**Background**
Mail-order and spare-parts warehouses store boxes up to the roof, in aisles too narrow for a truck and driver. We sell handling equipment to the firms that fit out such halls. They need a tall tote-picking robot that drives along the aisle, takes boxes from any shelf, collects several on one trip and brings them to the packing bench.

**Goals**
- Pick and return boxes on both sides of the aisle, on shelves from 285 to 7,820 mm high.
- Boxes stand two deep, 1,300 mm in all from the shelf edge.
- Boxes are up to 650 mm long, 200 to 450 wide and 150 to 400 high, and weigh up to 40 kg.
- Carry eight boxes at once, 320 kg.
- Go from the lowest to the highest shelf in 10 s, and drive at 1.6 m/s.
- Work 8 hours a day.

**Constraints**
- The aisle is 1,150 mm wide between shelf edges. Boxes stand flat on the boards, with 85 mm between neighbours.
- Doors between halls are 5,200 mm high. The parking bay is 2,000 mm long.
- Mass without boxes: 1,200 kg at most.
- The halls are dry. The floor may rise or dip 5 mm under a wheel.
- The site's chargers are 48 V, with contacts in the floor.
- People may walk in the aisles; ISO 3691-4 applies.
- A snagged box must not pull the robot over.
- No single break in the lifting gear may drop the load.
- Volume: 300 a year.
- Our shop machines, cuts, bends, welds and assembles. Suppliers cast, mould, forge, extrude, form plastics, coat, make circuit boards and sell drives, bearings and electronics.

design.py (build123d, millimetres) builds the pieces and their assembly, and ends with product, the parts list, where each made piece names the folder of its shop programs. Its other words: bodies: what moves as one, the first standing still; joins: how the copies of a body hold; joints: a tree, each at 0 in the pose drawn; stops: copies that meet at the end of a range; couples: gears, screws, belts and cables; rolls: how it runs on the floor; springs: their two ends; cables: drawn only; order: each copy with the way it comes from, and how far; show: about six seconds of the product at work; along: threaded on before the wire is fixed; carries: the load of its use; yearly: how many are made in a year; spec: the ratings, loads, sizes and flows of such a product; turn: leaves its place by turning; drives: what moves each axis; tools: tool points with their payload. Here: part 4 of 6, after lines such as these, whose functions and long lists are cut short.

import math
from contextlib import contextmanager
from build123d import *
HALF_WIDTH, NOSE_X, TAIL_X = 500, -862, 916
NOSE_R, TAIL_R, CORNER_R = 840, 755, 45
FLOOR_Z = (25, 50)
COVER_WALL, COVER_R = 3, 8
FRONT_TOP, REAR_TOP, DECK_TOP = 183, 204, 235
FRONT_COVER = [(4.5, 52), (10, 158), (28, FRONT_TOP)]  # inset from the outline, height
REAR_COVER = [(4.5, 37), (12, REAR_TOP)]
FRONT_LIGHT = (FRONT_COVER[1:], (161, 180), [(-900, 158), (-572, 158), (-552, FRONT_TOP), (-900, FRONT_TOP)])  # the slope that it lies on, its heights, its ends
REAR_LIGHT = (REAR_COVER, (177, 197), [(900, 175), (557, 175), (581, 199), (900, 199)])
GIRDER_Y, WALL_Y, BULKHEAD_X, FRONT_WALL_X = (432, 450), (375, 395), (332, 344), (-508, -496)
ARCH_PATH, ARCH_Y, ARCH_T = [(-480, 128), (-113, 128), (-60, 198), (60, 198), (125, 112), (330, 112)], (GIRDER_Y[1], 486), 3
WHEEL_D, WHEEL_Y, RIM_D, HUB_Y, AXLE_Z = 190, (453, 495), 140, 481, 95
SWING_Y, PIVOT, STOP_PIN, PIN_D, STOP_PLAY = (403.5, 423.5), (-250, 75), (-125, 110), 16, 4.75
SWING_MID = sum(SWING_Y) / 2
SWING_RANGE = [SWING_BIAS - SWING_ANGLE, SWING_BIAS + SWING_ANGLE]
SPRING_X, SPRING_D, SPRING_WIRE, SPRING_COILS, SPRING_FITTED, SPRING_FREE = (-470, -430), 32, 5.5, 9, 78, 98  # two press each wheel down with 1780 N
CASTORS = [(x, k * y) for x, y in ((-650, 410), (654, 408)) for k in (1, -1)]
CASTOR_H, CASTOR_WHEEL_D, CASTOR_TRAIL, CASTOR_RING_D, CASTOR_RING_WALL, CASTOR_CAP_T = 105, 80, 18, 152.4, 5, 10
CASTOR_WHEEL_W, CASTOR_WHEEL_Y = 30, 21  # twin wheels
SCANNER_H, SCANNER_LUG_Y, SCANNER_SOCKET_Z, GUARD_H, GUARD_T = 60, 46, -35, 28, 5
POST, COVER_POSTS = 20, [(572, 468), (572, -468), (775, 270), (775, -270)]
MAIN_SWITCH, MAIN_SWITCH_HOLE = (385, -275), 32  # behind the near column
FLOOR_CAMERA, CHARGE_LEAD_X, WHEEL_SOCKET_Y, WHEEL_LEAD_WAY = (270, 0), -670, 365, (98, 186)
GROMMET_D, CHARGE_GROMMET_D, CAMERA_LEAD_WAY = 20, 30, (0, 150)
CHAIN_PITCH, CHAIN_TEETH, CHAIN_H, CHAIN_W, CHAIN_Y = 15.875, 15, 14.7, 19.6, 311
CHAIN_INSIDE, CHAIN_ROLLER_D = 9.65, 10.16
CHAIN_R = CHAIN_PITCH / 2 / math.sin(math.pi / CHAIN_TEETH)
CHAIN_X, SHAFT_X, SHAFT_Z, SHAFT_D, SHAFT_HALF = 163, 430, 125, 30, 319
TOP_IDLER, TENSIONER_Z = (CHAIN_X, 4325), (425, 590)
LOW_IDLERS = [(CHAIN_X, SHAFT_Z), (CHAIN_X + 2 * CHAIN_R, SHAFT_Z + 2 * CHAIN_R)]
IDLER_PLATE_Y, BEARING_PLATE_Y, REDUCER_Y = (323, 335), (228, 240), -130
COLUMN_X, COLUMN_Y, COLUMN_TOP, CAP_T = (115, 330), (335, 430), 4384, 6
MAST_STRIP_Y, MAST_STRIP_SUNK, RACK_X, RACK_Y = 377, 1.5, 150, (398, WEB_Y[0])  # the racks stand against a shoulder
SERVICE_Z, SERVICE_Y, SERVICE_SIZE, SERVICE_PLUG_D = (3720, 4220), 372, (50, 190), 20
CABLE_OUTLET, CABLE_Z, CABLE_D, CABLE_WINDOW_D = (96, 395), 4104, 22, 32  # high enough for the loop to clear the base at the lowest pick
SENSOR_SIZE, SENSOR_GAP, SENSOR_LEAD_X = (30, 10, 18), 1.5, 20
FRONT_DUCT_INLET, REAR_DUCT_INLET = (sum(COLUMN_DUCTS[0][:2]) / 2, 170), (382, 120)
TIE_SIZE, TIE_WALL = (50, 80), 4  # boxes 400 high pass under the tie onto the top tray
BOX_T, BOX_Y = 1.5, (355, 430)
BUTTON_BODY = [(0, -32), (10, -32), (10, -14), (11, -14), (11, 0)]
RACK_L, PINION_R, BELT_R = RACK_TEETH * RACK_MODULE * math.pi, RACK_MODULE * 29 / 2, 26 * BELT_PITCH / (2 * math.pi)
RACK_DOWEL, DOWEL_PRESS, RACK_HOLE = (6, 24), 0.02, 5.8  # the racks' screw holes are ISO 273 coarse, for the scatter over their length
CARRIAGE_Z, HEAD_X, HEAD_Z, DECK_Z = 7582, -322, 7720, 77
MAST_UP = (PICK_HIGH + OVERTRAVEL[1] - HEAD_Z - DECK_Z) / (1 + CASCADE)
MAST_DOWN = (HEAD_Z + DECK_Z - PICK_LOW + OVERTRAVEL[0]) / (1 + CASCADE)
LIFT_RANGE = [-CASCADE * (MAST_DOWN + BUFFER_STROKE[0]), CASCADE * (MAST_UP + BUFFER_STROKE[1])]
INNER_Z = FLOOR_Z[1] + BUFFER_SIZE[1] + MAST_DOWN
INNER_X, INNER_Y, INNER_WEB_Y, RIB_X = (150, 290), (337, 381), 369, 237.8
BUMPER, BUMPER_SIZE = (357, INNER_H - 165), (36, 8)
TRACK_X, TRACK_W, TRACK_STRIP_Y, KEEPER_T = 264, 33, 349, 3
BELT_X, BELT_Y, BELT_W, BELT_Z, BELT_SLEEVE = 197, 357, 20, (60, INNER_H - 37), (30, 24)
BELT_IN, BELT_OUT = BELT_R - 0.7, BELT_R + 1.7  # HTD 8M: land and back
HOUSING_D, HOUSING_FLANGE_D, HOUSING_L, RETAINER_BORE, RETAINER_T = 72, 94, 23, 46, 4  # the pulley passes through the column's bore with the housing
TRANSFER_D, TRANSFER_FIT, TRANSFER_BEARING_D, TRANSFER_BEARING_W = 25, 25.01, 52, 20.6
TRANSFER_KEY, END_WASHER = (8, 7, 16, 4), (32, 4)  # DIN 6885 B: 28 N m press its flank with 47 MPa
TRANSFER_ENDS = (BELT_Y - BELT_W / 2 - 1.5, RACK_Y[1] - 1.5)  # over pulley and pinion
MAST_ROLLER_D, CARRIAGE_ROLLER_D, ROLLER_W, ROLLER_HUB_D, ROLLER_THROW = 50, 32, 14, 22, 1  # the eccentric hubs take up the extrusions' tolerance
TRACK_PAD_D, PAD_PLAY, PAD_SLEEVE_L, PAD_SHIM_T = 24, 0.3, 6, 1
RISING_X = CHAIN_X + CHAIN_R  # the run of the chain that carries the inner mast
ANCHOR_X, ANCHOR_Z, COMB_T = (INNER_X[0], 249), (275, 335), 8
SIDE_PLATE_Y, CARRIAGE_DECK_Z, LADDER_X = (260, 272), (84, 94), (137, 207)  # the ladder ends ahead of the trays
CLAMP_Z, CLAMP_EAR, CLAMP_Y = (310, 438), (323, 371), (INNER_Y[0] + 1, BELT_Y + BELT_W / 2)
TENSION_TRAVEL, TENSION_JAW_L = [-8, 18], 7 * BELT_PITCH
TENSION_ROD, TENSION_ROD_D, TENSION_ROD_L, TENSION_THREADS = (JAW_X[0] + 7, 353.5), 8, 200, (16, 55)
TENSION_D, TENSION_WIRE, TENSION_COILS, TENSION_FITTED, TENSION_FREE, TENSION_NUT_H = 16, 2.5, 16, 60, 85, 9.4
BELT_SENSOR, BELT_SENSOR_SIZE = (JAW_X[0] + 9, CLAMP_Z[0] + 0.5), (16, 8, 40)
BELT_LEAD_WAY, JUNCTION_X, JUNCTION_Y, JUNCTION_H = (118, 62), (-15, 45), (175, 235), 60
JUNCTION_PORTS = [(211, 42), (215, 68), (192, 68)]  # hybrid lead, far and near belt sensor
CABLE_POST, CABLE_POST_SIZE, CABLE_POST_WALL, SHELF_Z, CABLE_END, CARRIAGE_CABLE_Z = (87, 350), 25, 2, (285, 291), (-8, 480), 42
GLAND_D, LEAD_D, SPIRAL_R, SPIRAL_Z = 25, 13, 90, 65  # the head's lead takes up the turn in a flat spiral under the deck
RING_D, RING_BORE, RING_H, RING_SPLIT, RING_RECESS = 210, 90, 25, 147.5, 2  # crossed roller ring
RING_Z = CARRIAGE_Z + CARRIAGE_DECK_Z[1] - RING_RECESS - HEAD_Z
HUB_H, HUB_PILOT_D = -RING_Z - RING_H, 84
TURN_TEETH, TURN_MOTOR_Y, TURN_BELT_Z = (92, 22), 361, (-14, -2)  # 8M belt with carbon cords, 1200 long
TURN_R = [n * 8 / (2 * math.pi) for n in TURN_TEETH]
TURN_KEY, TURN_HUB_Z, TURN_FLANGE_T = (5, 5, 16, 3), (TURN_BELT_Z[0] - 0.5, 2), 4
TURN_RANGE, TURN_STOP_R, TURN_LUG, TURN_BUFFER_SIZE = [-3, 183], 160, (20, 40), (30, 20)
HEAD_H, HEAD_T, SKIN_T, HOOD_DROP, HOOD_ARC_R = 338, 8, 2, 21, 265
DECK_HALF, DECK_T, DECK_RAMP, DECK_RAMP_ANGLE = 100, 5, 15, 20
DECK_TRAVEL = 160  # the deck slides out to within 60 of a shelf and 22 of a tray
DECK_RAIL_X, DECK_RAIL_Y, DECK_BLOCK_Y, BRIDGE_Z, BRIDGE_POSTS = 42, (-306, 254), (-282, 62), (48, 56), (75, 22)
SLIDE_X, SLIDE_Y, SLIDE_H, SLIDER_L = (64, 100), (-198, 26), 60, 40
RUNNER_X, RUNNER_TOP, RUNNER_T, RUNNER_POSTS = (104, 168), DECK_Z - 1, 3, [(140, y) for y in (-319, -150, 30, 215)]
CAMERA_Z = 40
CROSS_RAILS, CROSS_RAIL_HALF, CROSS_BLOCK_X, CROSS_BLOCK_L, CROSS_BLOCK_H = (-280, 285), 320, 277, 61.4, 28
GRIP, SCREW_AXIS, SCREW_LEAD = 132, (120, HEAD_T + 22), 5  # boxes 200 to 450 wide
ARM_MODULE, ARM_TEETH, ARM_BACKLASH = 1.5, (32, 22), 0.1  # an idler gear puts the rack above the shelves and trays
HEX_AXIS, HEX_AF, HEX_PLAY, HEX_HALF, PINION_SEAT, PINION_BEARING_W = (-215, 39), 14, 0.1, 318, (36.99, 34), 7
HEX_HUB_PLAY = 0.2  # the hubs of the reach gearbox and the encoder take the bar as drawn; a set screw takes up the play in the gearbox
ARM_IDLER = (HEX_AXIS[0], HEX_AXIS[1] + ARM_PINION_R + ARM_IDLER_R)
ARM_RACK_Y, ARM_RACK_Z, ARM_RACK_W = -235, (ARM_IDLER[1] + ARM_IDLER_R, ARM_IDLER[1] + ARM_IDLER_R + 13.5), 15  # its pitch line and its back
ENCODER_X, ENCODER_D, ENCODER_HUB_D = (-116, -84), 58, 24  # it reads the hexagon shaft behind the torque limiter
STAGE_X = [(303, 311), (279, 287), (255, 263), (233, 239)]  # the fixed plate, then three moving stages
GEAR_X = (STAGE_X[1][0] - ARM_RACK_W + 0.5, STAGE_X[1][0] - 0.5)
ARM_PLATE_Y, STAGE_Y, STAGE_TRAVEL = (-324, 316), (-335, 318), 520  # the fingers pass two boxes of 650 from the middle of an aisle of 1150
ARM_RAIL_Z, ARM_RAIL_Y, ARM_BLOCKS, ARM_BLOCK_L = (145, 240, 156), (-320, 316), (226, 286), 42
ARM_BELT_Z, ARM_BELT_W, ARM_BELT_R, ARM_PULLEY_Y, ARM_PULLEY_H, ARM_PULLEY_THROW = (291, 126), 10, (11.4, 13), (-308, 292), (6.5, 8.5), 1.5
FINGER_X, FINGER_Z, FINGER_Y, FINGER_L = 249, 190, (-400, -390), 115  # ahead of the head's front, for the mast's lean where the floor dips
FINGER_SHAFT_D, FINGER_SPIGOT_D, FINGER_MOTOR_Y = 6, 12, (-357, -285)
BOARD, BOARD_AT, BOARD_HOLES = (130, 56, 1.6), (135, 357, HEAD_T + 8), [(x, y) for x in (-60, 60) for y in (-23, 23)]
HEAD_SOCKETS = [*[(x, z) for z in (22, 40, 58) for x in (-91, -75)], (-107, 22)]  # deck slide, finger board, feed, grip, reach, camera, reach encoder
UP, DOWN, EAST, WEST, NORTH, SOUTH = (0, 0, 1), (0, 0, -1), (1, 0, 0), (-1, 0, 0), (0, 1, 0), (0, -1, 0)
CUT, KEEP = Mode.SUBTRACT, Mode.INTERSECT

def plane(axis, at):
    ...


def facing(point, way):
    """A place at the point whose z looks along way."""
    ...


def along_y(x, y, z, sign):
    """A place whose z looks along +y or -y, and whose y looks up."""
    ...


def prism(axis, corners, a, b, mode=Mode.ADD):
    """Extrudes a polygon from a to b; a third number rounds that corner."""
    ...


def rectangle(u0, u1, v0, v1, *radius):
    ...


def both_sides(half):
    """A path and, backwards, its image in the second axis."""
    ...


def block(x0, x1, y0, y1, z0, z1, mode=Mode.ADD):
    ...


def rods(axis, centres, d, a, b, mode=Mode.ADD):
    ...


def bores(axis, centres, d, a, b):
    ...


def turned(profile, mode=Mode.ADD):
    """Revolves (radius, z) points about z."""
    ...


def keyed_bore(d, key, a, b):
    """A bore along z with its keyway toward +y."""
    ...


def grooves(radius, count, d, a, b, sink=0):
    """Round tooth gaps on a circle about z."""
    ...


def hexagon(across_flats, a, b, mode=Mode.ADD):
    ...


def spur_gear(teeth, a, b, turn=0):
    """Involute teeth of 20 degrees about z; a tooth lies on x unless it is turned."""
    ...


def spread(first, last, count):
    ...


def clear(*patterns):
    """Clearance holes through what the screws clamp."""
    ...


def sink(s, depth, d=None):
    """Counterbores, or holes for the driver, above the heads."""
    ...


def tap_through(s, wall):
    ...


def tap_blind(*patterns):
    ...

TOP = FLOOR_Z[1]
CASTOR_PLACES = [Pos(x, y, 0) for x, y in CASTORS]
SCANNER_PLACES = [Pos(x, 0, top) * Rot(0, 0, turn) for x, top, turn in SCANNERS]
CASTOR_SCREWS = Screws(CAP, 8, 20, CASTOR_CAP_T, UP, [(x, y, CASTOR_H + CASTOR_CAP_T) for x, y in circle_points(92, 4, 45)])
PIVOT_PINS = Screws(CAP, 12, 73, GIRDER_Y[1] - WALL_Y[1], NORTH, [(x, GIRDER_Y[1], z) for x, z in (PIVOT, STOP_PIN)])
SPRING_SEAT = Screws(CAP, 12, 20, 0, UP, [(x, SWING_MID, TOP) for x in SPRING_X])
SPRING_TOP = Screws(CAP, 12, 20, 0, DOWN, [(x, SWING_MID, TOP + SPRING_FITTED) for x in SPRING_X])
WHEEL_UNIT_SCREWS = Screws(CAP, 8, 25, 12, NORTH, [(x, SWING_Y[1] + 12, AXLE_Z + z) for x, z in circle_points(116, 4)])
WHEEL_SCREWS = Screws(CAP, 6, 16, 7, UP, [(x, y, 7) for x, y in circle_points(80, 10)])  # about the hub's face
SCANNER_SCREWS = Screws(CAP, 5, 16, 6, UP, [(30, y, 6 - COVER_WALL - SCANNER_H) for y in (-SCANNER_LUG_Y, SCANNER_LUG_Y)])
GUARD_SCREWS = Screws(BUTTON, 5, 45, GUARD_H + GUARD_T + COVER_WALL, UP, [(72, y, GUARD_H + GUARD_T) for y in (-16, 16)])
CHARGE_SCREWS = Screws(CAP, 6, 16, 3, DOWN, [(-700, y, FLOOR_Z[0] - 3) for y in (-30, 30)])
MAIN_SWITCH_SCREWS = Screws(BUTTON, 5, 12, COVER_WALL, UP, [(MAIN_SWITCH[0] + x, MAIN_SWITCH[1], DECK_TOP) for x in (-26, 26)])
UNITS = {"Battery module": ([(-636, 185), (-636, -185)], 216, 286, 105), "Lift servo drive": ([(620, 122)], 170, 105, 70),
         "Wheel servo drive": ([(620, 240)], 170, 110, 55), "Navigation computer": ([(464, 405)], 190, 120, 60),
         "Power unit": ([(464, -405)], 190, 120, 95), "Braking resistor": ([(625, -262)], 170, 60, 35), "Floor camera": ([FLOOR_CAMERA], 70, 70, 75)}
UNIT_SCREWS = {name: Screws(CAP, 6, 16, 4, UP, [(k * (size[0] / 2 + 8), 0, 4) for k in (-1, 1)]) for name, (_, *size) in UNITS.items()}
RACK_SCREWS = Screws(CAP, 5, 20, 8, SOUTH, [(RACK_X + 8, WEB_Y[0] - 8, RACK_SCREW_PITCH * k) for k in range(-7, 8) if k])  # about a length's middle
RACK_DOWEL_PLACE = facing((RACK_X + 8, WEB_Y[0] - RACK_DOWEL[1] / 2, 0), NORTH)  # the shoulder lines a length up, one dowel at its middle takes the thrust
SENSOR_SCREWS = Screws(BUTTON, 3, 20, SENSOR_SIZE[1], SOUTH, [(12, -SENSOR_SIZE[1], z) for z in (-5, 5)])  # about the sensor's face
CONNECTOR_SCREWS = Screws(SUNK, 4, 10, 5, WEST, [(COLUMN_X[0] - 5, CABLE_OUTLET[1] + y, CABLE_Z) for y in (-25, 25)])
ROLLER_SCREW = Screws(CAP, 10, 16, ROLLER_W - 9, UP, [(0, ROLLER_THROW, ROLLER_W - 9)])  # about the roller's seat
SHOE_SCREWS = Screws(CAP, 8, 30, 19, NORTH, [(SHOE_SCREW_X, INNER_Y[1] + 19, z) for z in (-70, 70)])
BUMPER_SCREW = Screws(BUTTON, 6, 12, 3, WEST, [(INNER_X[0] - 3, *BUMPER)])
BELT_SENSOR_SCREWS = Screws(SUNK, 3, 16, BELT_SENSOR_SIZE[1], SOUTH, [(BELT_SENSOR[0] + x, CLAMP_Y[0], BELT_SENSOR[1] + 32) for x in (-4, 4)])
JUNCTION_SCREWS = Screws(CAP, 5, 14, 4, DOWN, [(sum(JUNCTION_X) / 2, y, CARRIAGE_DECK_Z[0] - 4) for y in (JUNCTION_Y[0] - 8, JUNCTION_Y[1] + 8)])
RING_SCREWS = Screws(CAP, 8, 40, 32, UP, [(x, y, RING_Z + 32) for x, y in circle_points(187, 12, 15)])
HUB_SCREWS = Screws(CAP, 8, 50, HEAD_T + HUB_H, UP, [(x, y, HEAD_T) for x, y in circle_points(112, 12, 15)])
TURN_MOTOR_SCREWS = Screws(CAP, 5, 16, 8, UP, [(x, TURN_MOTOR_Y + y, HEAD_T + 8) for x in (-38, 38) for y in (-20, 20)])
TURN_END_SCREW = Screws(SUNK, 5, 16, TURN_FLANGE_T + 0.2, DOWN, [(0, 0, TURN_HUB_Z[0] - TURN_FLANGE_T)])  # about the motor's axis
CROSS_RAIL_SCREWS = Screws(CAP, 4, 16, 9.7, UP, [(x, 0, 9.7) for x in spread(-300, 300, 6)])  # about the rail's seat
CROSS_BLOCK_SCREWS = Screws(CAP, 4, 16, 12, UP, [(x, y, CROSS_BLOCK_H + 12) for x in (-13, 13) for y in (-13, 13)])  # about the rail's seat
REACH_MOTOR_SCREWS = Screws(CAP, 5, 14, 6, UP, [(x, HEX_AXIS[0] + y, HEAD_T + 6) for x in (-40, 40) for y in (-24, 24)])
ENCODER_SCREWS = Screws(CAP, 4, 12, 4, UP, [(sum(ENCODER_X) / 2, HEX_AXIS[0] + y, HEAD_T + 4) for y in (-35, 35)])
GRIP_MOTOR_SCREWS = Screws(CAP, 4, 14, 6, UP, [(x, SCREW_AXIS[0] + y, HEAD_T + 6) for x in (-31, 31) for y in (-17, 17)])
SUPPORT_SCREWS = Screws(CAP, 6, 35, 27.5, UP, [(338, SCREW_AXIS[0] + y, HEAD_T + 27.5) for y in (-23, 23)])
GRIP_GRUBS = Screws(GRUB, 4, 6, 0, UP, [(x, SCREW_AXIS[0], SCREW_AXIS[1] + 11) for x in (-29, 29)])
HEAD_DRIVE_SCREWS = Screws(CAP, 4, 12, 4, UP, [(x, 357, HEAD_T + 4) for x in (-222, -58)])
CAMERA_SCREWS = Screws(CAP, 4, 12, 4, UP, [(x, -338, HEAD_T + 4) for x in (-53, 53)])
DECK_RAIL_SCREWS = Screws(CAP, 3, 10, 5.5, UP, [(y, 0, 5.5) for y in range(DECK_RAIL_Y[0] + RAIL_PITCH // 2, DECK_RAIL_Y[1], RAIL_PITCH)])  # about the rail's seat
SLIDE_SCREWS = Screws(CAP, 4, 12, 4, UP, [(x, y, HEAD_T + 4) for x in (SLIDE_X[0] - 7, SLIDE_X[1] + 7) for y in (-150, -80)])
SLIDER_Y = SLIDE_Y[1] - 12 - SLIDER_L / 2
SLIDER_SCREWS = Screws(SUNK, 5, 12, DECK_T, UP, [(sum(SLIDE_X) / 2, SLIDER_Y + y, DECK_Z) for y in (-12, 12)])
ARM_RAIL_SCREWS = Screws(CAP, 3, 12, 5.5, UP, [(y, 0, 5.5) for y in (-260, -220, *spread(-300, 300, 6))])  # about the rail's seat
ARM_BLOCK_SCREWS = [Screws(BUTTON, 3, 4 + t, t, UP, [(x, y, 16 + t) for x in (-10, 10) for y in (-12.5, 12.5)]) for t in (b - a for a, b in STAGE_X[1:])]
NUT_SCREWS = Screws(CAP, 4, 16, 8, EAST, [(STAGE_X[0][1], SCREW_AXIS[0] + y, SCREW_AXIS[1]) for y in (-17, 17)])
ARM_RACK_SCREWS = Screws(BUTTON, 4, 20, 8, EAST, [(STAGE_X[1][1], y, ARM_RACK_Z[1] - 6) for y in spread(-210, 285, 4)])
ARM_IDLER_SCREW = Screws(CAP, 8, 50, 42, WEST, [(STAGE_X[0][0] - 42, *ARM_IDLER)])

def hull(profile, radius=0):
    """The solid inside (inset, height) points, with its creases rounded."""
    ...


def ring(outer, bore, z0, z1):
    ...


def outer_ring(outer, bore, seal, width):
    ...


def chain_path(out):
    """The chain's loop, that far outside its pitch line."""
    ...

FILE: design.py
def make_lift_chain():  # a band with the links' waists on its front run, and without rollers where the comb rides
    edge = CHAIN_X - CHAIN_R - CHAIN_H / 2
    waists = [(edge + (3 if k % 2 else -0.5), DECK_TOP + k * CHAIN_PITCH) for k in range(253)]
    with BuildPart() as part:
        with BuildSketch(plane("y", -CHAIN_W / 2)):
            add(chain_path(CHAIN_H / 2))
            add(chain_path(-CHAIN_H / 2), mode=CUT)
            Polygon((edge - 5, waists[0][1]), *waists, (edge - 5, waists[-1][1]), align=None, mode=CUT)
        extrude(amount=CHAIN_W, dir=NORTH)
        prism("y", rectangle(edge - 6, edge + CHAIN_H + 6, *TENSIONER_Z, 8), -13, 13)  # the turnbuckle that joins its ends
        bores("y", [TOP_IDLER, *LOW_IDLERS, (SHAFT_X, SHAFT_Z)], 2 * CHAIN_R + 8, -4.8, 4.8)  # the teeth run between the plates
        block(RISING_X - CHAIN_H, RISING_X + CHAIN_H, -CHAIN_INSIDE / 2, CHAIN_INSIDE / 2, INNER_Z - MAST_DOWN + ANCHOR_Z[0] - 20, INNER_Z + MAST_UP + ANCHOR_Z[1] + 20, CUT)
    return part.part


def make_mast_rack():  # one length, about its middle; without teeth, to its pitch line
    with BuildPart() as part:
        block(RACK_X, BELT_X - PINION_R - 0.2, *RACK_Y, -RACK_L / 2, RACK_L / 2)
        bores("y", [(RACK_DOWEL_PLACE.position.X, RACK_DOWEL_PLACE.position.Z)], RACK_DOWEL[0] - DOWEL_PRESS, *RACK_Y)  # drilled and reamed with the column
        bores("y", [(place.position.X, place.position.Z) for place in RACK_SCREWS.places], RACK_HOLE, *RACK_Y)
        sink(RACK_SCREWS, 8)
    return part.part


def transfer_hub(end, face):
    """A hub from the bearing's inner ring at face, with a keyed bore and a recess for the end washer at end."""
    low, high = sorted((end, face))
    rods("z", [(0, 0)], 40, low, high)
    keyed_bore(TRANSFER_FIT + 0.02, TRANSFER_KEY, low, high)
    bores("z", [(0, 0)], END_WASHER[0] + 1, *sorted((end, end + math.copysign(END_WASHER[1], face - end))))


def make_mast_pinion():  # about the housing's inner end
    end = TRANSFER_ENDS[1] - INNER_WEB_Y
    with BuildPart() as part:
        rods("z", [(0, 0)], 2 * PINION_R, end - 14, end)
        transfer_hub(end, HOUSING_L)
    return part.part


def belt_pulley(radius, teeth, width, groove, flange=2.5):
    rods("z", [(0, 0)], 2 * radius, -width / 2, width / 2)
    grooves(radius, teeth, groove, -width / 2, width / 2, 0.1 * groove)
    for z in (-width / 2 - 1, width / 2):
        rods("z", [(0, 0)], 2 * (radius + flange), z, z + 1)

def make_lift_pulley():
    with BuildPart() as part:
        belt_pulley(BELT_IN, 26, BELT_W + 1, 5.2)
        transfer_hub(TRANSFER_ENDS[0] - BELT_Y, INNER_WEB_Y + HOUSING_L - TRANSFER_BEARING_W - BELT_Y)
    return part.part


def make_belt_idler():
    with BuildPart() as part:
        belt_pulley(BELT_IN, 26, BELT_W + 1, 5.2)
        bores("z", [(0, 0)], BELT_SLEEVE[0] + 0.1, -BELT_SLEEVE[1] / 2, BELT_SLEEVE[1] / 2)
    return part.part


def make_mast_shoe_sleeve():
    return ring(10, 8.2, 0, SHOE_SCREWS.grip)


def make_track_pad_sleeve():
    return ring(8, 6.2, 0, PAD_SLEEVE_L)


def make_belt_idler_sleeve():
    return ring(BELT_SLEEVE[0], 10.2, -BELT_SLEEVE[1] / 2, BELT_SLEEVE[1] / 2)


def make_tension_sleeve():  # it guides the spring, and stops the jaw before the coils touch
    return ring(10, 8.2, 0, TENSION_FITTED + TENSION_TRAVEL[0])


def make_tension_nut():  # the spring sits on its flange
    with BuildPart() as part:
        hexagon(13, 0, 7.5)
        turned([(0, 0), (8.95, 0), (8.95, 1.2), (6.2, 2.4), (6.2, 7.5), (5.2, TENSION_NUT_H), (0, TENSION_NUT_H)])
        bores("z", [(0, 0)], TENSION_ROD_D, 0, TENSION_NUT_H)
    return part.part


def make_belt_sensor():  # its face looks down at the sliding jaw
    (x, z), (width, thick, length) = BELT_SENSOR, BELT_SENSOR_SIZE
    with BuildPart() as part:
        prism("y", rectangle(x - width / 2, x + width / 2, z, z + length, 1), CLAMP_Y[0], CLAMP_Y[0] + thick)
        clear(BELT_SENSOR_SCREWS)
    return part.part


def make_junction_box():
    (x0, x1), (y0, y1), top = JUNCTION_X, JUNCTION_Y, CARRIAGE_DECK_Z[0]
    with BuildPart() as part:
        prism("z", rectangle(x0, x1, y0, y1, 4), top - JUNCTION_H, top)
        block(x0 + 20, x1 - 20, y0 - 15, y1 + 15, top - 4, top)
        for x in (x0, x1 - 6):  # keyed sockets
            bores("x", JUNCTION_PORTS[:1], 22, x, x + 6)
        bores("x", JUNCTION_PORTS[1:], 10, x1 - 6, x1)
        clear(JUNCTION_SCREWS)
    return part.part


def make_column_bumper():  # about its seat; the mast lies on it in transport
    (d, height), floor = BUMPER_SIZE, BUMPER_SCREW.grip
    with BuildPart() as part:
        turned([(3.3, 0), (d / 2, 0), (d / 2 - 1, height - 2), (d / 2 - 3, height), (8, height), (8, floor), (3.3, floor)])
    return part.part


def make_lift_belt():  # an open length whose ends lie in the carriage's jaws, drawn as one band without teeth
    with BuildPart() as part:
        with BuildSketch(plane("y", -BELT_W / 2)):
            with Locations((BELT_X, sum(BELT_Z) / 2)):
                SlotCenterToCenter(BELT_Z[1] - BELT_Z[0], 2 * BELT_OUT, rotation=90)
                SlotCenterToCenter(BELT_Z[1] - BELT_Z[0], 2 * BELT_IN, rotation=90, mode=CUT)
        extrude(amount=BELT_W, dir=NORTH)
    return part.part


def roller_tread(d):  # crowned
    bore, top = ROLLER_HUB_D / 2 + 0.05, ROLLER_W + 1
    with BuildPart() as part:
        turned([(bore, 1), (d / 2 - 1, 1), (d / 2, 2), (d / 2, top - 1), (d / 2 - 1, top), (bore, top)])
    return part.part


def roller_hub():  # a pronged key turns it until the tread meets the strip, and its screw clamps it
    top = ROLLER_W + 1
    with BuildPart() as part:
        rods("z", [(0, 0)], ROLLER_HUB_D, 0, top)
        block(-ROLLER_HUB_D / 2, ROLLER_HUB_D / 2, -1.5, 1.5, top - 2, top, CUT)
        bores("z", [(0, ROLLER_THROW)], 10.2, 0, top)
        sink(ROLLER_SCREW, top)
    return part.part


def make_transfer_bearing_outer():
    return outer_ring(TRANSFER_BEARING_D, 34.1, 44, TRANSFER_BEARING_W)


def make_transfer_bearing_inner():
    return ring(34, TRANSFER_D, 0, TRANSFER_BEARING_W)


def make_pinion_bearing_outer():
    return outer_ring(37, 28.9, 33.4, PINION_BEARING_W)


def make_pinion_bearing_inner():
    return ring(28.8, 25, 0, PINION_BEARING_W)


def buffer(size, stud):
    with BuildPart() as part:
        turned([(0, -stud.length), (stud.d / 2, -stud.length), (stud.d / 2, 0), (size[0] / 2, 0), (size[0] / 2, size[1]), (0, size[1])])
    return part.part


def make_limit_sensor():  # its face looks ahead at the inner mast's flag
    length, width, height = SENSOR_SIZE
    with BuildPart() as part:
        prism("y", rectangle(0, length, -height / 2, height / 2, 3), -width, 0)
        clear(SENSOR_SCREWS)
    return part.part


def make_main_switch():
    x, y = MAIN_SWITCH
    with BuildPart() as part:
        prism("z", rectangle(x - 32, x + 32, y - 20, y + 20, 4), 190, DECK_TOP - COVER_WALL)
        rods("z", [MAIN_SWITCH], MAIN_SWITCH_HOLE - 1, 190, DECK_TOP + 8)
        block(x - 14, x + 14, y - 5, y + 5, DECK_TOP, DECK_TOP + 24)
        bores("y", [(x, DECK_TOP + 16)], 7, y - 5, y + 5)  # for a padlock
        tap_through(MAIN_SWITCH_SCREWS, 12)
    return part.part


def boxed_unit(name):
    length, width, height = UNITS[name][1:]
    with BuildPart() as part:
        prism("z", rectangle(-length / 2, length / 2, -width / 2, width / 2, 5), 0, height)
        block(-length / 2 - 16, length / 2 + 16, -20, 20, 0, 4)
        if "drive" in name or "resistor" in name:  # cooling fins
            for y in spread(12 - width / 2, width / 2 - 12, 6):
                block(-length / 2, length / 2 - 40, y - 2, y + 2, height - 12, height, CUT)
        block(length / 2 - 38, length / 2 - 4, 6 - width / 2, width / 2 - 6, height - 8, height, CUT)  # a recess for its keyed sockets
        clear(UNIT_SCREWS[name])
    return part.part


def make_charging_contacts():
    with BuildPart() as part:
        prism("z", rectangle(-765, -635, -140, 140, 10), FLOOR_Z[0] - 3, FLOOR_Z[0])
        for y in (-90, 90):
            prism("z", rectangle(-755, -645, y - 35, y + 35, 6), FLOOR_Z[0] - 9, FLOOR_Z[0] - 3)
        clear(CHARGE_SCREWS)
    return part.part


def make_scanner():  # about the top of the cover
    foot = -COVER_WALL - SCANNER_H
    with BuildPart() as part:
        prism("z", rectangle(-35, 85, -35, 35, 8), foot, -COVER_WALL)
        block(20, 40, -SCANNER_LUG_Y - 9, SCANNER_LUG_Y + 9, foot, foot + 6)
        turned([(0, -COVER_WALL), (25, -COVER_WALL), (25, 3), (31, 22), (31, 26), (0, 26)])
        bores("x", [(0, SCANNER_SOCKET_Z)], 12, 79, 85)  # keyed socket
        clear(SCANNER_SCREWS)
        tap_through(GUARD_SCREWS, 12)
    return part.part


def safety_edge(profile, radius):
    """About the centre of that end's arc."""
    (i0, z0), (i1, z1) = profile[:2]
    r = lambda z: radius - i0 - (i1 - i0) * (z - z0) / (z1 - z0) + 0.15
    angle = math.degrees(math.asin((HALF_WIDTH - CORNER_R) / (radius - CORNER_R)))
    with BuildPart() as part:
        with BuildSketch(Plane.XZ.rotated((0, 0, -angle))) as sketch:
            Polygon((r(58), 58), (radius + 18, 58), (radius + 18, 76), (r(76), 76), align=None)
            fillet(sketch.vertices().sort_by(Axis.X)[-2:], 8)
        revolve(axis=Axis.Z, revolution_arc=2 * angle)
    return part.part


def make_front_safety_edge():
    return safety_edge(FRONT_COVER, NOSE_R)


def make_rear_safety_edge():
    return safety_edge(REAR_COVER, TAIL_R)


def light_strip(slope, heights, ends, sign):
    (i0, z0), (i1, z1) = slope
    path = [(i0 + (i1 - i0) * (z - z0) / (z1 - z0), z) for z in heights]
    with BuildPart() as part:
        add(hull([(i - 2.5, z) for i, z in path]))
        add(hull([(i - 0.05, z) for i, z in path]), mode=CUT)
        prism("y", ends, *sorted((sign * 280, sign * HALF_WIDTH)), KEEP)
    return part.part


def make_far_front_light():
    return light_strip(*FRONT_LIGHT, 1)


def make_near_front_light():
    return light_strip(*FRONT_LIGHT, -1)


def make_far_rear_light():
    return light_strip(*REAR_LIGHT, 1)


def make_near_rear_light():
    return light_strip(*REAR_LIGHT, -1)


def make_aerial():
    with BuildPart() as part:
        turned([(0, -12), (4, -12), (4, 0), (9, 0), (9, 20), (6, 113), (0, 115)])
    return part.part


def make_tie_plug():
    w, h = TIE_SIZE[0] / 2, TIE_SIZE[1] / 2
    with BuildPart() as part:
        prism("z", rectangle(-w, w, -h, h, 2 * TIE_WALL), 0, 2)
        prism("z", rectangle(TIE_WALL - w, w - TIE_WALL, TIE_WALL - h, h - TIE_WALL, TIE_WALL), -12, 0)
    return part.part


def make_service_plug():  # about the plate's face; its thin skirt snaps in behind the plate
    r = SERVICE_PLUG_D / 2
    with BuildPart() as part:
        turned([(0, 0), (r - 1.1, 0), (r - 1.1, -6), (r - 0.6, -6), (r + 0.4, -2.6), (r + 0.4, -2.1), (r - 0.1, -2.1), (r - 0.1, 0), (r + 4, 0), (r + 3.5, 1.5), (r, 3), (0, 3)])
    return part.part


def make_cable_connector():  # the cores from the column end on its insert; its hood turns the lead downward and grips the conduit
    (x, y), face = CABLE_OUTLET, COLUMN_X[0] - CONNECTOR_SCREWS.grip
    with BuildPart() as part:
        prism("x", rectangle(y - 32, y + 32, CABLE_Z - 20, CABLE_Z + 20, 6), face, COLUMN_X[0])
        prism("y", [(face, CABLE_Z - 10), (face, CABLE_Z + 18), (x - 15, CABLE_Z + 18, 20), (x - 15, CABLE_Z - 10)], y - 15, y + 15)
        rods("z", [CABLE_OUTLET], CABLE_D + 5, CABLE_Z - CABLE_D, CABLE_Z)
        clear(CONNECTOR_SCREWS)
    return part.part


def make_conduit_gland():  # about its seat; it grips the conduit and the lead inside it
    with BuildPart() as part:
        turned([(0, -14), (GLAND_D / 2, -14), (GLAND_D / 2, 0), (14.5, 0), (14.5, 24), (0, 24)])
        hexagon(30, 0, 6)
    return part.part


def make_gland_nut():
    seat = SHELF_Z[0] - SHELF_Z[1]
    with BuildPart() as part:
        hexagon(30, seat - 6, seat)
        bores("z", [(0, 0)], GLAND_D, seat - 6, seat)
    return part.part


def grommet(d, length):  # about the face that its rim lies on
    with BuildPart() as part:
        turned([(d / 2 - 2.5, -length), (d / 2 + 0.02, -length), (d / 2 + 0.02, 0), (d / 2 + 3, 0), (d / 2 + 3, 2), (d / 2 - 1.5, 2), (d / 2 - 2.5, 1)])
    return part.part


def make_short_grommet():
    return grommet(GROMMET_D, 12)


def make_long_grommet():
    return grommet(GROMMET_D, GIRDER_Y[1] - GIRDER_Y[0])


def make_floor_grommet():
    return grommet(CHARGE_GROMMET_D, TOP - FLOOR_Z[0])


def make_stop_button():
    with BuildPart() as part:
        turned([*BUTTON_BODY, (14.75, 0), (14.75, 9), (10, 9), (10, 14), (16, 14), (16, 22), (11, 26), (0, 27)])
    return part.part


def make_push_button():
    with BuildPart() as part:
        turned([*BUTTON_BODY, (14.75, 0), (14.75, 7), (11.5, 8), (11.5, 6), (11, 6), (11, 9), (0, 9)])
    return part.part


def make_button_nut():
    with BuildPart() as part:
        hexagon(26, -BOX_T - 4, -BOX_T)
        bores("z", [(0, 0)], 22, -BOX_T - 4, -BOX_T)
    return part.part


def make_turn_ring_outer():
    with BuildPart() as part:
        turned(rectangle(RING_SPLIT / 2 + 0.05, RING_D / 2 - 0.02, RING_Z, RING_Z + RING_H))
        clear(RING_SCREWS)
    return part.part


def make_turn_ring_inner():
    with BuildPart() as part:
        turned(rectangle(RING_BORE / 2, RING_SPLIT / 2 - 0.05, RING_Z, RING_Z + RING_H))
        tap_through(HUB_SCREWS, RING_H)
    return part.part


def make_turn_wheel():  # its rim centres it on the ring, and its flange carries the belt
    r, register, flange_z = TURN_R[0] - 0.8, RING_D / 2 + 0.01, TURN_HUB_Z[0]
    with BuildPart() as part:
        turned([(80, -HUB_H), (register, -HUB_H), (register, -HUB_H - 3.5), (register + 0.5, -HUB_H - 4), (r, -HUB_H - 4), (r, flange_z - 2), (r + 5, flange_z - 2),
                (r + 5, flange_z), (r, flange_z), (r, -1.5), (80, -1.5)])
        grooves(r, TURN_TEETH[0], 5.2, flange_z, -1.5, 0.5)
        clear(RING_SCREWS)
        sink(RING_SCREWS, 14)
    return part.part


def make_turn_pulley():
    r, (low, high) = TURN_R[1] - 0.8, TURN_HUB_Z
    with BuildPart() as part:
        rods("z", [(0, 0)], 2 * r, low, TURN_BELT_Z[1] + 0.5)
        grooves(r, TURN_TEETH[1], 5.2, low, high, 0.5)
        rods("z", [(0, 0)], 30, low, high)
        keyed_bore(14, TURN_KEY, low, high)
    return part.part


def make_turn_belt():
    lean = math.asin((TURN_R[0] - TURN_R[1]) / TURN_MOTOR_Y)
    with BuildPart() as part:
        with BuildSketch(Plane.XY.offset(TURN_BELT_Z[0])):
            for out, mode in ((1.8, Mode.ADD), (-0.8, CUT)):
                big, small = [((r + out) * math.cos(lean), y + (r + out) * math.sin(lean)) for r, y in zip(TURN_R, (0, TURN_MOTOR_Y))]
                with BuildLine():
                    Line(big, small)
                    ThreePointArc(small, (0, TURN_MOTOR_Y + TURN_R[1] + out), (-small[0], small[1]))
                    Line((-small[0], small[1]), (-big[0], big[1]))
                    ThreePointArc((-big[0], big[1]), (0, -TURN_R[0] - out), big)
                make_face(mode=mode)
        extrude(amount=TURN_BELT_Z[1] - TURN_BELT_Z[0], dir=UP)
    return part.part


def make_turn_gearmotor():
    y = TURN_MOTOR_Y
    with BuildPart() as part:
        block(-46, 46, y - 30, y + 30, HEAD_T, HEAD_T + 8)
        rods("z", [(0, y)], 49.9, 3, HEAD_T)
        rods("z", [(0, y)], 60, HEAD_T, 95)
        prism("z", rectangle(-30, 30, y - 30, y + 30, 6), 95, 245)
        bores("x", [(y, 170)], 16, -30, -24)  # keyed socket
        for x, slot_y, _ in (place.position for place in TURN_MOTOR_SCREWS.places):  # slots to tension the belt
            prism("z", rectangle(x - 2.75, x + 2.75, slot_y - 5, slot_y + 5, 2.7), HEAD_T, HEAD_T + 8, CUT)
    return part.part


def make_turn_output():  # with its key
    low, high = TURN_HUB_Z
    with BuildPart() as part:
        turned([(0, low + 0.2), (6.985, low + 0.2), (6.985, high), (10, high), (10, 2.9), (0, 2.9)])
        block(-TURN_KEY[0] / 2, TURN_KEY[0] / 2, 0, 9, high - TURN_KEY[2], high)
        tap_blind(TURN_END_SCREW)
    return part.part


def angle_gearmotor(axis, half, flange, motor_end, bore, screws):
    y, z = axis
    with BuildPart() as part:
        block(-half, half, y - half, y + half, HEAD_T, 2 * z - HEAD_T)
        block(-half - 16, half + 16, y - half, y + half, HEAD_T, HEAD_T + 6)
        prism("y", rectangle(-flange / 2, flange / 2, z - flange / 2, z + flange / 2, 5), y + half, motor_end)
        bores("x", [axis], bore + 0.1, -half, half)
        bores("y", [(0, z)], 14, motor_end - 6, motor_end)  # keyed socket
        clear(screws)
    return part.part


def make_reach_gearmotor():
    return angle_gearmotor(HEX_AXIS, 32, 60, -68, 26, REACH_MOTOR_SCREWS)


def make_grip_gearmotor():
    return angle_gearmotor(SCREW_AXIS, 23, 40, 250, 22, GRIP_MOTOR_SCREWS)


def make_reach_output():
    with BuildPart() as part:
        rods("z", [(0, 0)], 26, -53, 44)
        rods("z", [(0, 0)], 38, -53, -33)  # the torque limiter's spring housing
        hexagon(HEX_AF + HEX_HUB_PLAY, -53, 44, CUT)
        bores("y", [(0, 38)], 5, 0, 13)
    return part.part


def make_reach_encoder():  # a spring plate ties it to its foot
    (y, z), (x0, x1) = HEX_AXIS, ENCODER_X
    with BuildPart() as part:
        rods("x", [HEX_AXIS], ENCODER_D, x0, x1)
        block(x0, x1, y - 41, y + 41, HEAD_T, HEAD_T + 4)
        bores("x", [HEX_AXIS], ENCODER_HUB_D + 0.1, x0, x1)
        bores("y", [(sum(ENCODER_X) / 2, z)], 12, y + ENCODER_D / 2 - 6, y + ENCODER_D / 2)  # keyed socket
        clear(ENCODER_SCREWS)
    return part.part


def make_encoder_hub():
    with BuildPart() as part:
        rods("z", [(0, 0)], ENCODER_HUB_D, *ENCODER_X)
        hexagon(HEX_AF + HEX_HUB_PLAY, *ENCODER_X, CUT)
    return part.part


def make_grip_output():
    with BuildPart() as part:
        rods("x", [SCREW_AXIS], 22, -34, 34)
        for x0, x1 in ((-34, -2), (2, 34)):
            bores("x", [SCREW_AXIS], 12.02, x0, x1)
        tap_through(GRIP_GRUBS, 8)
    return part.part


def make_ball_screw():
    with BuildPart() as part:
        turned([(0, 2), (6, 2), (6, 327.8), (4, 327.8), (4, 344), (0, 344)])
        block(-6, 6, 5, 6, 22, 36, CUT)  # flat for the set screw
    return part.part


def make_ball_nut():
    y, z = SCREW_AXIS
    face = STAGE_X[0][0]
    with BuildPart() as part:
        rods("x", [SCREW_AXIS], 22, face - 36, face)
        prism("x", rectangle(y - 23, y + 23, z - 13, z + 13, 8), face - 8, face)
        bores("x", [SCREW_AXIS], 12.1, face - 36, face)
        tap_through(NUT_SCREWS, 8)
    return part.part


def make_screw_support():
    y, z = SCREW_AXIS
    with BuildPart() as part:
        prism("x", [(y + u, *rest) for u, *rest in both_sides([(30, HEAD_T), (30, HEAD_T + 32.5), (17, HEAD_T + 32.5), (17, HEAD_T + 39)])], 328, 348)
        bores("x", [SCREW_AXIS], 8.06, 328, 348)
        clear(SUPPORT_SCREWS)
        sink(SUPPORT_SCREWS, 5)
    return part.part


def rail_section(height, waist, play):
    w, low, high = 7.5 + play, 0.5 * height + play, 0.8 * height - play
    return both_sides([(w, 0), (w, low), (waist + play, (low + high) / 2), (w, high), (w, height + play)])


def profile_rail(x0, x1, height, waist, screws, head):
    with BuildPart() as part:
        prism("x", rail_section(height, waist, 0), x0, x1)
        clear(screws)
        sink(screws, height, head)
    return part.part


def rail_block(length, width, height, rail, waist, screws):
    with BuildPart() as part:
        block(-length / 2, length / 2, -width / 2, width / 2, 4.2, height)
        prism("x", rail_section(rail, waist, 0.04), -length / 2, length / 2, CUT)
        tap_through(screws, 5)
    return part.part


def make_cross_rail():
    return profile_rail(-CROSS_RAIL_HALF, CROSS_RAIL_HALF, 15, 5.5, CROSS_RAIL_SCREWS, 7.5)


def make_cross_block():
    return rail_block(CROSS_BLOCK_L, 34, CROSS_BLOCK_H, 15, 5.5, CROSS_BLOCK_SCREWS)


def make_arm_rail():
    return profile_rail(*ARM_RAIL_Y, 10, 6.3, ARM_RAIL_SCREWS, 6)


def make_deck_rail():
    return profile_rail(*DECK_RAIL_Y, 10, 6.3, DECK_RAIL_SCREWS, 6)


def make_deck_slide():  # the motor lies under the screw; its end plates stop the slider
    with BuildPart() as part:
        block(*SLIDE_X, *SLIDE_Y, HEAD_T, SLIDE_H + 8)
        block(*SLIDE_X, SLIDER_Y - SLIDER_L / 2 - DECK_TRAVEL, SLIDER_Y + SLIDER_L / 2, SLIDE_H, SLIDE_H + 8, CUT)
        block(SLIDE_X[0] - 12, SLIDE_X[1] + 12, -158, -72, HEAD_T, HEAD_T + 4)
        bores("y", [(SLIDE_X[1] - 10, 30)], 10, SLIDE_Y[1] - 6, SLIDE_Y[1])  # keyed socket
        clear(SLIDE_SCREWS)
    return part.part


def make_deck_slider():
    with BuildPart() as part:
        block(*SLIDE_X, SLIDER_Y - SLIDER_L / 2, SLIDER_Y + SLIDER_L / 2, SLIDE_H + 0.05, DECK_Z - DECK_T)
        tap_through(SLIDER_SCREWS, 10)
    return part.part


def make_arm_block():
    return rail_block(ARM_BLOCK_L, 32, 16, 10, 6.3, ARM_BLOCK_SCREWS[0])


def make_arm_rack():
    (line, back), pitch, faces = ARM_RACK_Z, math.pi * ARM_MODULE, (STAGE_X[1][0] - ARM_RACK_W, STAGE_X[1][0])
    flank = [(pitch / 4 - ARM_BACKLASH / 2 + up * math.tan(math.radians(20)), line + up) for up in (1.25 * ARM_MODULE, -ARM_MODULE)]
    tooth = [(-u, z) for u, z in flank] + flank[::-1]
    teeth = [(ARM_IDLER[0] + k * pitch + u, z) for k in range(-5, 115) for u, z in tooth]
    with BuildPart() as part:
        prism("x", [*teeth, (teeth[-1][0], back), (teeth[0][0], back)], *faces)
        block(*faces, ARM_RACK_Y, STAGE_Y[1], line - ARM_MODULE, back, KEEP)
        tap_through(ARM_RACK_SCREWS, ARM_RACK_W)
    return part.part


def make_arm_idler():
    with BuildPart() as part:
        spur_gear(ARM_TEETH[1], *GEAR_X)
        bores("z", [(0, 0)], 14.1, *GEAR_X)
    return part.part


def make_arm_idler_sleeve():
    return ring(14, 8.2, STAGE_X[0][0] - ARM_IDLER_SCREW.grip, GEAR_X[1] + 0.5)


def make_arm_pulley():
    with BuildPart() as part:
        belt_pulley(ARM_BELT_R[0], 15, ARM_BELT_W + 0.4, 3)
        bores("z", [(0, 0)], 12.1, -ARM_PULLEY_H[0], ARM_PULLEY_H[0])
    return part.part


def make_arm_pulley_hub():  # a thin spanner turns it to tension the belt, and its screw clamps it in the fork
    with BuildPart() as part:
        rods("z", [(0, 0)], 12, -ARM_PULLEY_H[0], ARM_PULLEY_H[0])
        hexagon(13, *ARM_PULLEY_H)
        bores("z", [(0, ARM_PULLEY_THROW)], 4.1, -ARM_PULLEY_H[0], ARM_PULLEY_H[1])
    return part.part


def make_arm_belt():
    with BuildPart() as part:
        with BuildSketch(Plane.XY.offset(-ARM_BELT_W / 2)):
            with Locations((0, sum(ARM_PULLEY_Y) / 2)):
                for r, mode in zip(ARM_BELT_R[::-1], (Mode.ADD, CUT)):
                    SlotCenterToCenter(ARM_PULLEY_Y[1] - ARM_PULLEY_Y[0], 2 * r, rotation=90, mode=mode)
        extrude(amount=ARM_BELT_W)
    return part.part


def make_finger_gearmotor():
    with BuildPart() as part:
        rods("y", [(FINGER_X, FINGER_Z)], 19, *FINGER_MOTOR_Y)
        rods("y", [(FINGER_X, FINGER_Z)], FINGER_SPIGOT_D - 0.02, FINGER_MOTOR_Y[0] - 10, FINGER_MOTOR_Y[0])
    return part.part


def make_finger_shaft():
    with BuildPart() as part:
        rods("y", [(FINGER_X, FINGER_Z)], FINGER_SHAFT_D - 0.04, FINGER_Y[0] - 5, FINGER_MOTOR_Y[0] - 10.05)
        block(FINGER_X - 3, FINGER_X + 3, *FINGER_Y, FINGER_Z + 2.5, FINGER_Z + 3, CUT)
    return part.part


def make_head_drive():
    with BuildPart() as part:
        block(-214, -66, 330, 384, HEAD_T, 190)
        block(-229, -51, 345, 369, HEAD_T, HEAD_T + 4)
        for x in spread(-200, -80, 9):  # cooling fins
            block(x - 3, x + 3, 372, 384, 20, 190, CUT)
        bores("y", HEAD_SOCKETS, 14.5, 330, 336)  # keyed sockets
        bores("x", [(TURN_MOTOR_Y, 170)], 16, -72, -66)
        clear(HEAD_DRIVE_SCREWS)
    return part.part

def make_depth_camera():
    with BuildPart() as part:
        block(-45, 45, -352, -326, HEAD_T, CAMERA_Z + 14)
        block(-60, 60, -348, -328, HEAD_T, HEAD_T + 4)
        bores("y", [(x, CAMERA_Z) for x in (-26, 0, 26)], 11, -352, -350)
        bores("y", [(-30, 35)], 10, -332, -326)  # keyed socket
        clear(CAMERA_SCREWS)
    return part.part


def standoff(across_flats, d, height, stud, deep):
    with BuildPart() as part:
        hexagon(across_flats, 0, height)
        rods("z", [(0, 0)], d, -stud, 0)
        bores("z", [(0, 0)], d, height - deep, height)
    return part.part


def make_deck_standoff():
    return standoff(8, 4, RUNNER_TOP - RUNNER_T - HEAD_T, 8, 12)


def make_bridge_standoff():
    return standoff(10, 5, BRIDGE_Z[0] - HEAD_T, 8, 12)


def make_board_standoff():
    return standoff(5.5, 3, BOARD_AT[2] - HEAD_T, 6, 6)


# ---- Assembly: where each copy stands, what it moves with, and the order in which it goes in
PLACES, SCREWS, BODIES, JOINS, JOINTS, STOPS, COUPLES, ORDER = {}, {}, {}, [], [], [], [], []
BENCHES = [ORDER]  # the steps of the product, and of the groups that are being built aside
HERE = [Location()]


def join(first, others, kind):
    JOINS.extend([first, other, kind] for other in others)


def couple(follower, driver, ratio, **how):
    COUPLES.append({"follows": follower.body, "drive": driver.body, **({"ratio": ratio} if ratio else {}), **how})


def per_mm(radius):
    """The degrees that a wheel turns for each mm at its radius."""
    return math.degrees(1 / radius)


class Link:
    """A body and the frame that its pieces are drawn in; with sign -1 they are mirrored across one axis of that frame."""

    def __init__(self, body, frame=Location(), sign=1, across=1):
        self.body, self.frame, self.sign, self.across = body, frame, sign, across
        BODIES.setdefault(body, [])

    def side(self, sign, across=1):
        return Link(self.body, self.frame, sign, across)

    def mirrored(self, v):
        return [c * self.sign if k == self.across else c for k, c in enumerate(v)]

    def point(self, p):
        return [round(c, 4) for c in (self.frame * Pos(*self.mirrored(p))).position]

    def way(self, v):
        return [round(a - b, 4) for a, b in zip(self.point(v), self.point((0, 0, 0)))]

    def place(self, at, even):
        """even: the piece's own plane of symmetry, as an axis and a distance along it."""
        k, middle = "xyz".index(even[0]), even[1]
        own = lambda p: [2 * middle - c if self.sign < 0 and i == k else c for i, c in enumerate(p)]
        origin, x, z = (Vector(self.mirrored((at * Pos(*own(p))).position)) for p in ((0, 0, 0), EAST, UP))
        return self.frame * Location(Plane(origin, x_dir=x - origin, z_dir=z - origin))

    def add(self, piece, places=HERE, even=("x", 0)):
        known = PLACES.setdefault(piece, [])
        names = [f"{piece}-{len(known) + k + 1}" for k in range(len(places))]
        known += [self.place(at, even) for at in places]
        BODIES[self.body] += names
        return names

    def step(self, names, way=UP, travel=250):
        """way: where the copies come from, or several moves outward, or how they are laid in place."""
        if isinstance(way, str):
            how = {"in_place": way}
        elif isinstance(way, list):
            how = {"path": [self.way(move) for move in way]}
        else:
            how = {"from": self.way(way), "travel": travel}
        BENCHES[-1].append({"put": names, **(how if BENCHES[-1] else {})})

    def put(self, piece, way=UP, travel=250, places=HERE, even=("x", 0)):
        names = self.add(piece, places, even)
        self.step(names, way, travel)
        return names if len(names) > 1 else names[0]

    def screw(self, screws, piece=None, travel=None):
        """Drives a pattern of screws, or of a bought part that has such a stud."""
        if not piece:
            SCREWS[screws.name] = (screws.kind, screws.d, screws.length)
        names, ways = self.add(piece or screws.name, screws.places), [tuple(round(c, 4) for c in Plane(p).z_dir) for p in screws.places]
        for way in dict.fromkeys(ways):
            self.step([n for n, w in zip(names, ways) if w == way], way, travel or screws.length + 5)
        return names

    @contextmanager
    def group(self, name, way=UP, travel=250):
        """What is put in meanwhile is built aside, and then goes in as one."""
        BENCHES.append([])
        yield
        steps = BENCHES.pop()
        ORDER.append({"group": name, "steps": steps})
        self.step(["@" + name], way, travel)

    def joint(self, kind, name, at, axis, **more):
        """The link that moves on this one."""
        turned_round = self.sign if kind == "hinge" else 1
        JOINTS.append({"name": name, "type": kind, "on": self.body, "moves": name, "at": self.point(at), "axis": [c * turned_round for c in self.way(axis)], **more})
        return Link(name, self.frame, self.sign, self.across)

    def stop(self, at, first, second):
        STOPS.append({"joint": self.body, "at": at, "between": [first, second]})


def flat(axis, faces):
    return axis, sum(faces) / 2


SIDES, HANDS = {"Far": 1, "Near": -1}, {"Right": 1, "Left": -1}
base = Link("base")
mast = base.joint("slide", "mast", (TRACK_X, 0, INNER_Z), UP, range=[-MAST_DOWN, MAST_UP])
mast.frame = Pos(0, 0, INNER_Z)
carriage = mast.joint("slide", "lift", (TRACK_X, 0, CARRIAGE_Z - INNER_Z), UP, range=LIFT_RANGE)
carriage.frame = Pos(0, 0, CARRIAGE_Z)
turntable = Link(carriage.body, Pos(HEAD_X, 0, HEAD_Z))
head = turntable.joint("hinge", "turn", (0, 0, 0), UP, range=TURN_RANGE)  # the controller turns it from 0 to 180, with the arms drawn in and the deck above 330
DRIVES, SPRINGS, WHEELS = [], [], []


def drive(link, case, output, rated, peak, speed, brake=False):
    DRIVES.append({"joint": link.body, "by": [case, output], "rated": rated, "peak": peak, "speed": speed, "brake": brake})


def fit_grommet(link, piece, host, point, way):
    join(host, [link.put(f"{piece} grommet", way, 30, [facing(point, way)])], "press")


def weld_chassis():  # MIG fillets, dressed flush where the columns stand
    floor, tube, front, rear = (base.put(piece) for piece in ("Floor plate", "Cross tube", "Front bulkhead", "Rear bulkhead"))
    join(floor, [tube, front, rear], "weld")
    for side in map(base.side, SIDES.values()):
        join(side.put("Well wall", even=flat("y", WALL_Y)), [floor, tube, front], "weld")
        join(side.put("Girder", even=flat("y", GIRDER_Y)), [floor, front, rear, side.put("Wheel arch", even=flat("y", ARCH_Y))], "weld")
        join(floor, [side.put("Idler plate", even=flat("y", IDLER_PLATE_Y)), side.put("Bearing plate", even=flat("y", BEARING_PLATE_Y))], "weld")
    for ring_, cap in zip(base.put("Castor ring", places=CASTOR_PLACES), base.put("Castor cap", places=CASTOR_PLACES)):
        join(ring_, [floor, cap], "weld")
    join(floor, base.put("Cover post", places=[Pos(x, y, 0) for x, y in COVER_POSTS]), "weld")
    for piece, scanner in zip(("Front scanner post", "Rear scanner post"), SCANNER_PLACES):
        join(floor, base.put(piece, places=[Pos(p.position.X, p.position.Y, 0) for p in SCANNER_SCREWS.at(scanner).places]), "weld")
    for k, side in enumerate(map(base.side, SIDES.values()), 1):
        for x, z in (WHEEL_LEAD_WAY, FRONT_DUCT_INLET)[:3 - k]:
            fit_grommet(side, "Long", f"Girder-{k}", (x, GIRDER_Y[1], z), NORTH)
        fit_grommet(side, "Short", rear, (BULKHEAD_X[1], *REAR_DUCT_INLET), EAST)
    fit_grommet(base, "Short", rear, (BULKHEAD_X[1], *CAMERA_LEAD_WAY), EAST)
    fit_grommet(base, "Floor", floor, (CHARGE_LEAD_X, 0, TOP), UP)


def fit_wheels():
    for k, (x, y) in enumerate(CASTORS, 1):
        fork = base.joint("hinge", f"castor {k}", (x, y, 0), UP)
        wheel = fork.joint("hinge", f"castor wheel {k}", (x + CASTOR_TRAIL, y, CASTOR_WHEEL_D / 2), NORTH)
        twins = wheel.add("Castor wheel", [Pos(x, y + way * CASTOR_WHEEL_Y, 0) for way in (-1, 1)])
        base.step(base.add("Castor plate", [Pos(x, y, 0)]) + fork.add("Castor fork", [Pos(x, y, 0)]) + twins, DOWN)
        WHEELS.append([wheel.body, *twins])
    base.screw(CASTOR_SCREWS.at(*CASTOR_PLACES))
    for name, sign in SIDES.items():
        side, hub_face = base.side(sign), along_y(0, HUB_Y, AXLE_Z, 1)
        swing = side.joint("hinge", f"{name.lower()} swing", (PIVOT[0], SWING_MID, PIVOT[1]), NORTH, range=SWING_RANGE)
        wheel = swing.joint("hinge", f"{name.lower()} wheel", (0, HUB_Y, AXLE_Z), NORTH)
        side.screw(SPRING_SEAT)
        for x, spring in zip(SPRING_X, side.put("Wheel spring", places=SPRING_SEAT.places)):
            SPRINGS.append({"copy": spring, "from": [base.body, side.point((x, SWING_MID, TOP))], "to": [swing.body, side.point((x, SWING_MID, TOP + SPRING_FITTED))]})
        with swing.group(swing.body):
            arm = swing.put("Swing arm", even=flat("y", SWING_Y))
            join(arm, [swing.put("Pivot bush", (0, k, 0), 30, [along_y(PIVOT[0], y, PIVOT[1], k)]) for y, k in zip(SWING_Y, (-1, 1))], "press")
            swing.screw(SPRING_TOP)
        pin = side.screw(PIVOT_PINS, "Shoulder screw")[1]
        for end in SWING_RANGE:
            swing.stop(end, arm, pin)
        unit = swing.add("Wheel drive") + wheel.add("Wheel hub", [hub_face])
        side.step(unit, NORTH)
        swing.screw(WHEEL_UNIT_SCREWS)
        with wheel.group(wheel.body, NORTH):
            rim, tyre = (wheel.put(piece, NORTH, 60, [hub_face]) for piece in ("Wheel rim", "Tyre"))
            join(rim, [tyre], "glue")
        wheel.screw(WHEEL_SCREWS.at(hub_face))
        WHEELS.append([wheel.body, tyre])
        drive(wheel, *unit, 48, 140, 1100, True)  # the controller ramps at 0.7 m/s2, and at 0.4 with the mast raised; the peak is for sills


def fit_idler(side, name, at):
    """An idler sprocket on its ball bearing; gives its link and its name."""
    place, idler = [along_y(at[0], CHAIN_Y, at[1], -1)], side.joint("hinge", name, (at[0], CHAIN_Y, at[1]), NORTH)
    parts = idler.add("Idler sprocket", place) + side.add("Idler sleeve", place)
    side.step(parts, SOUTH, 40)
    return idler, parts[0]
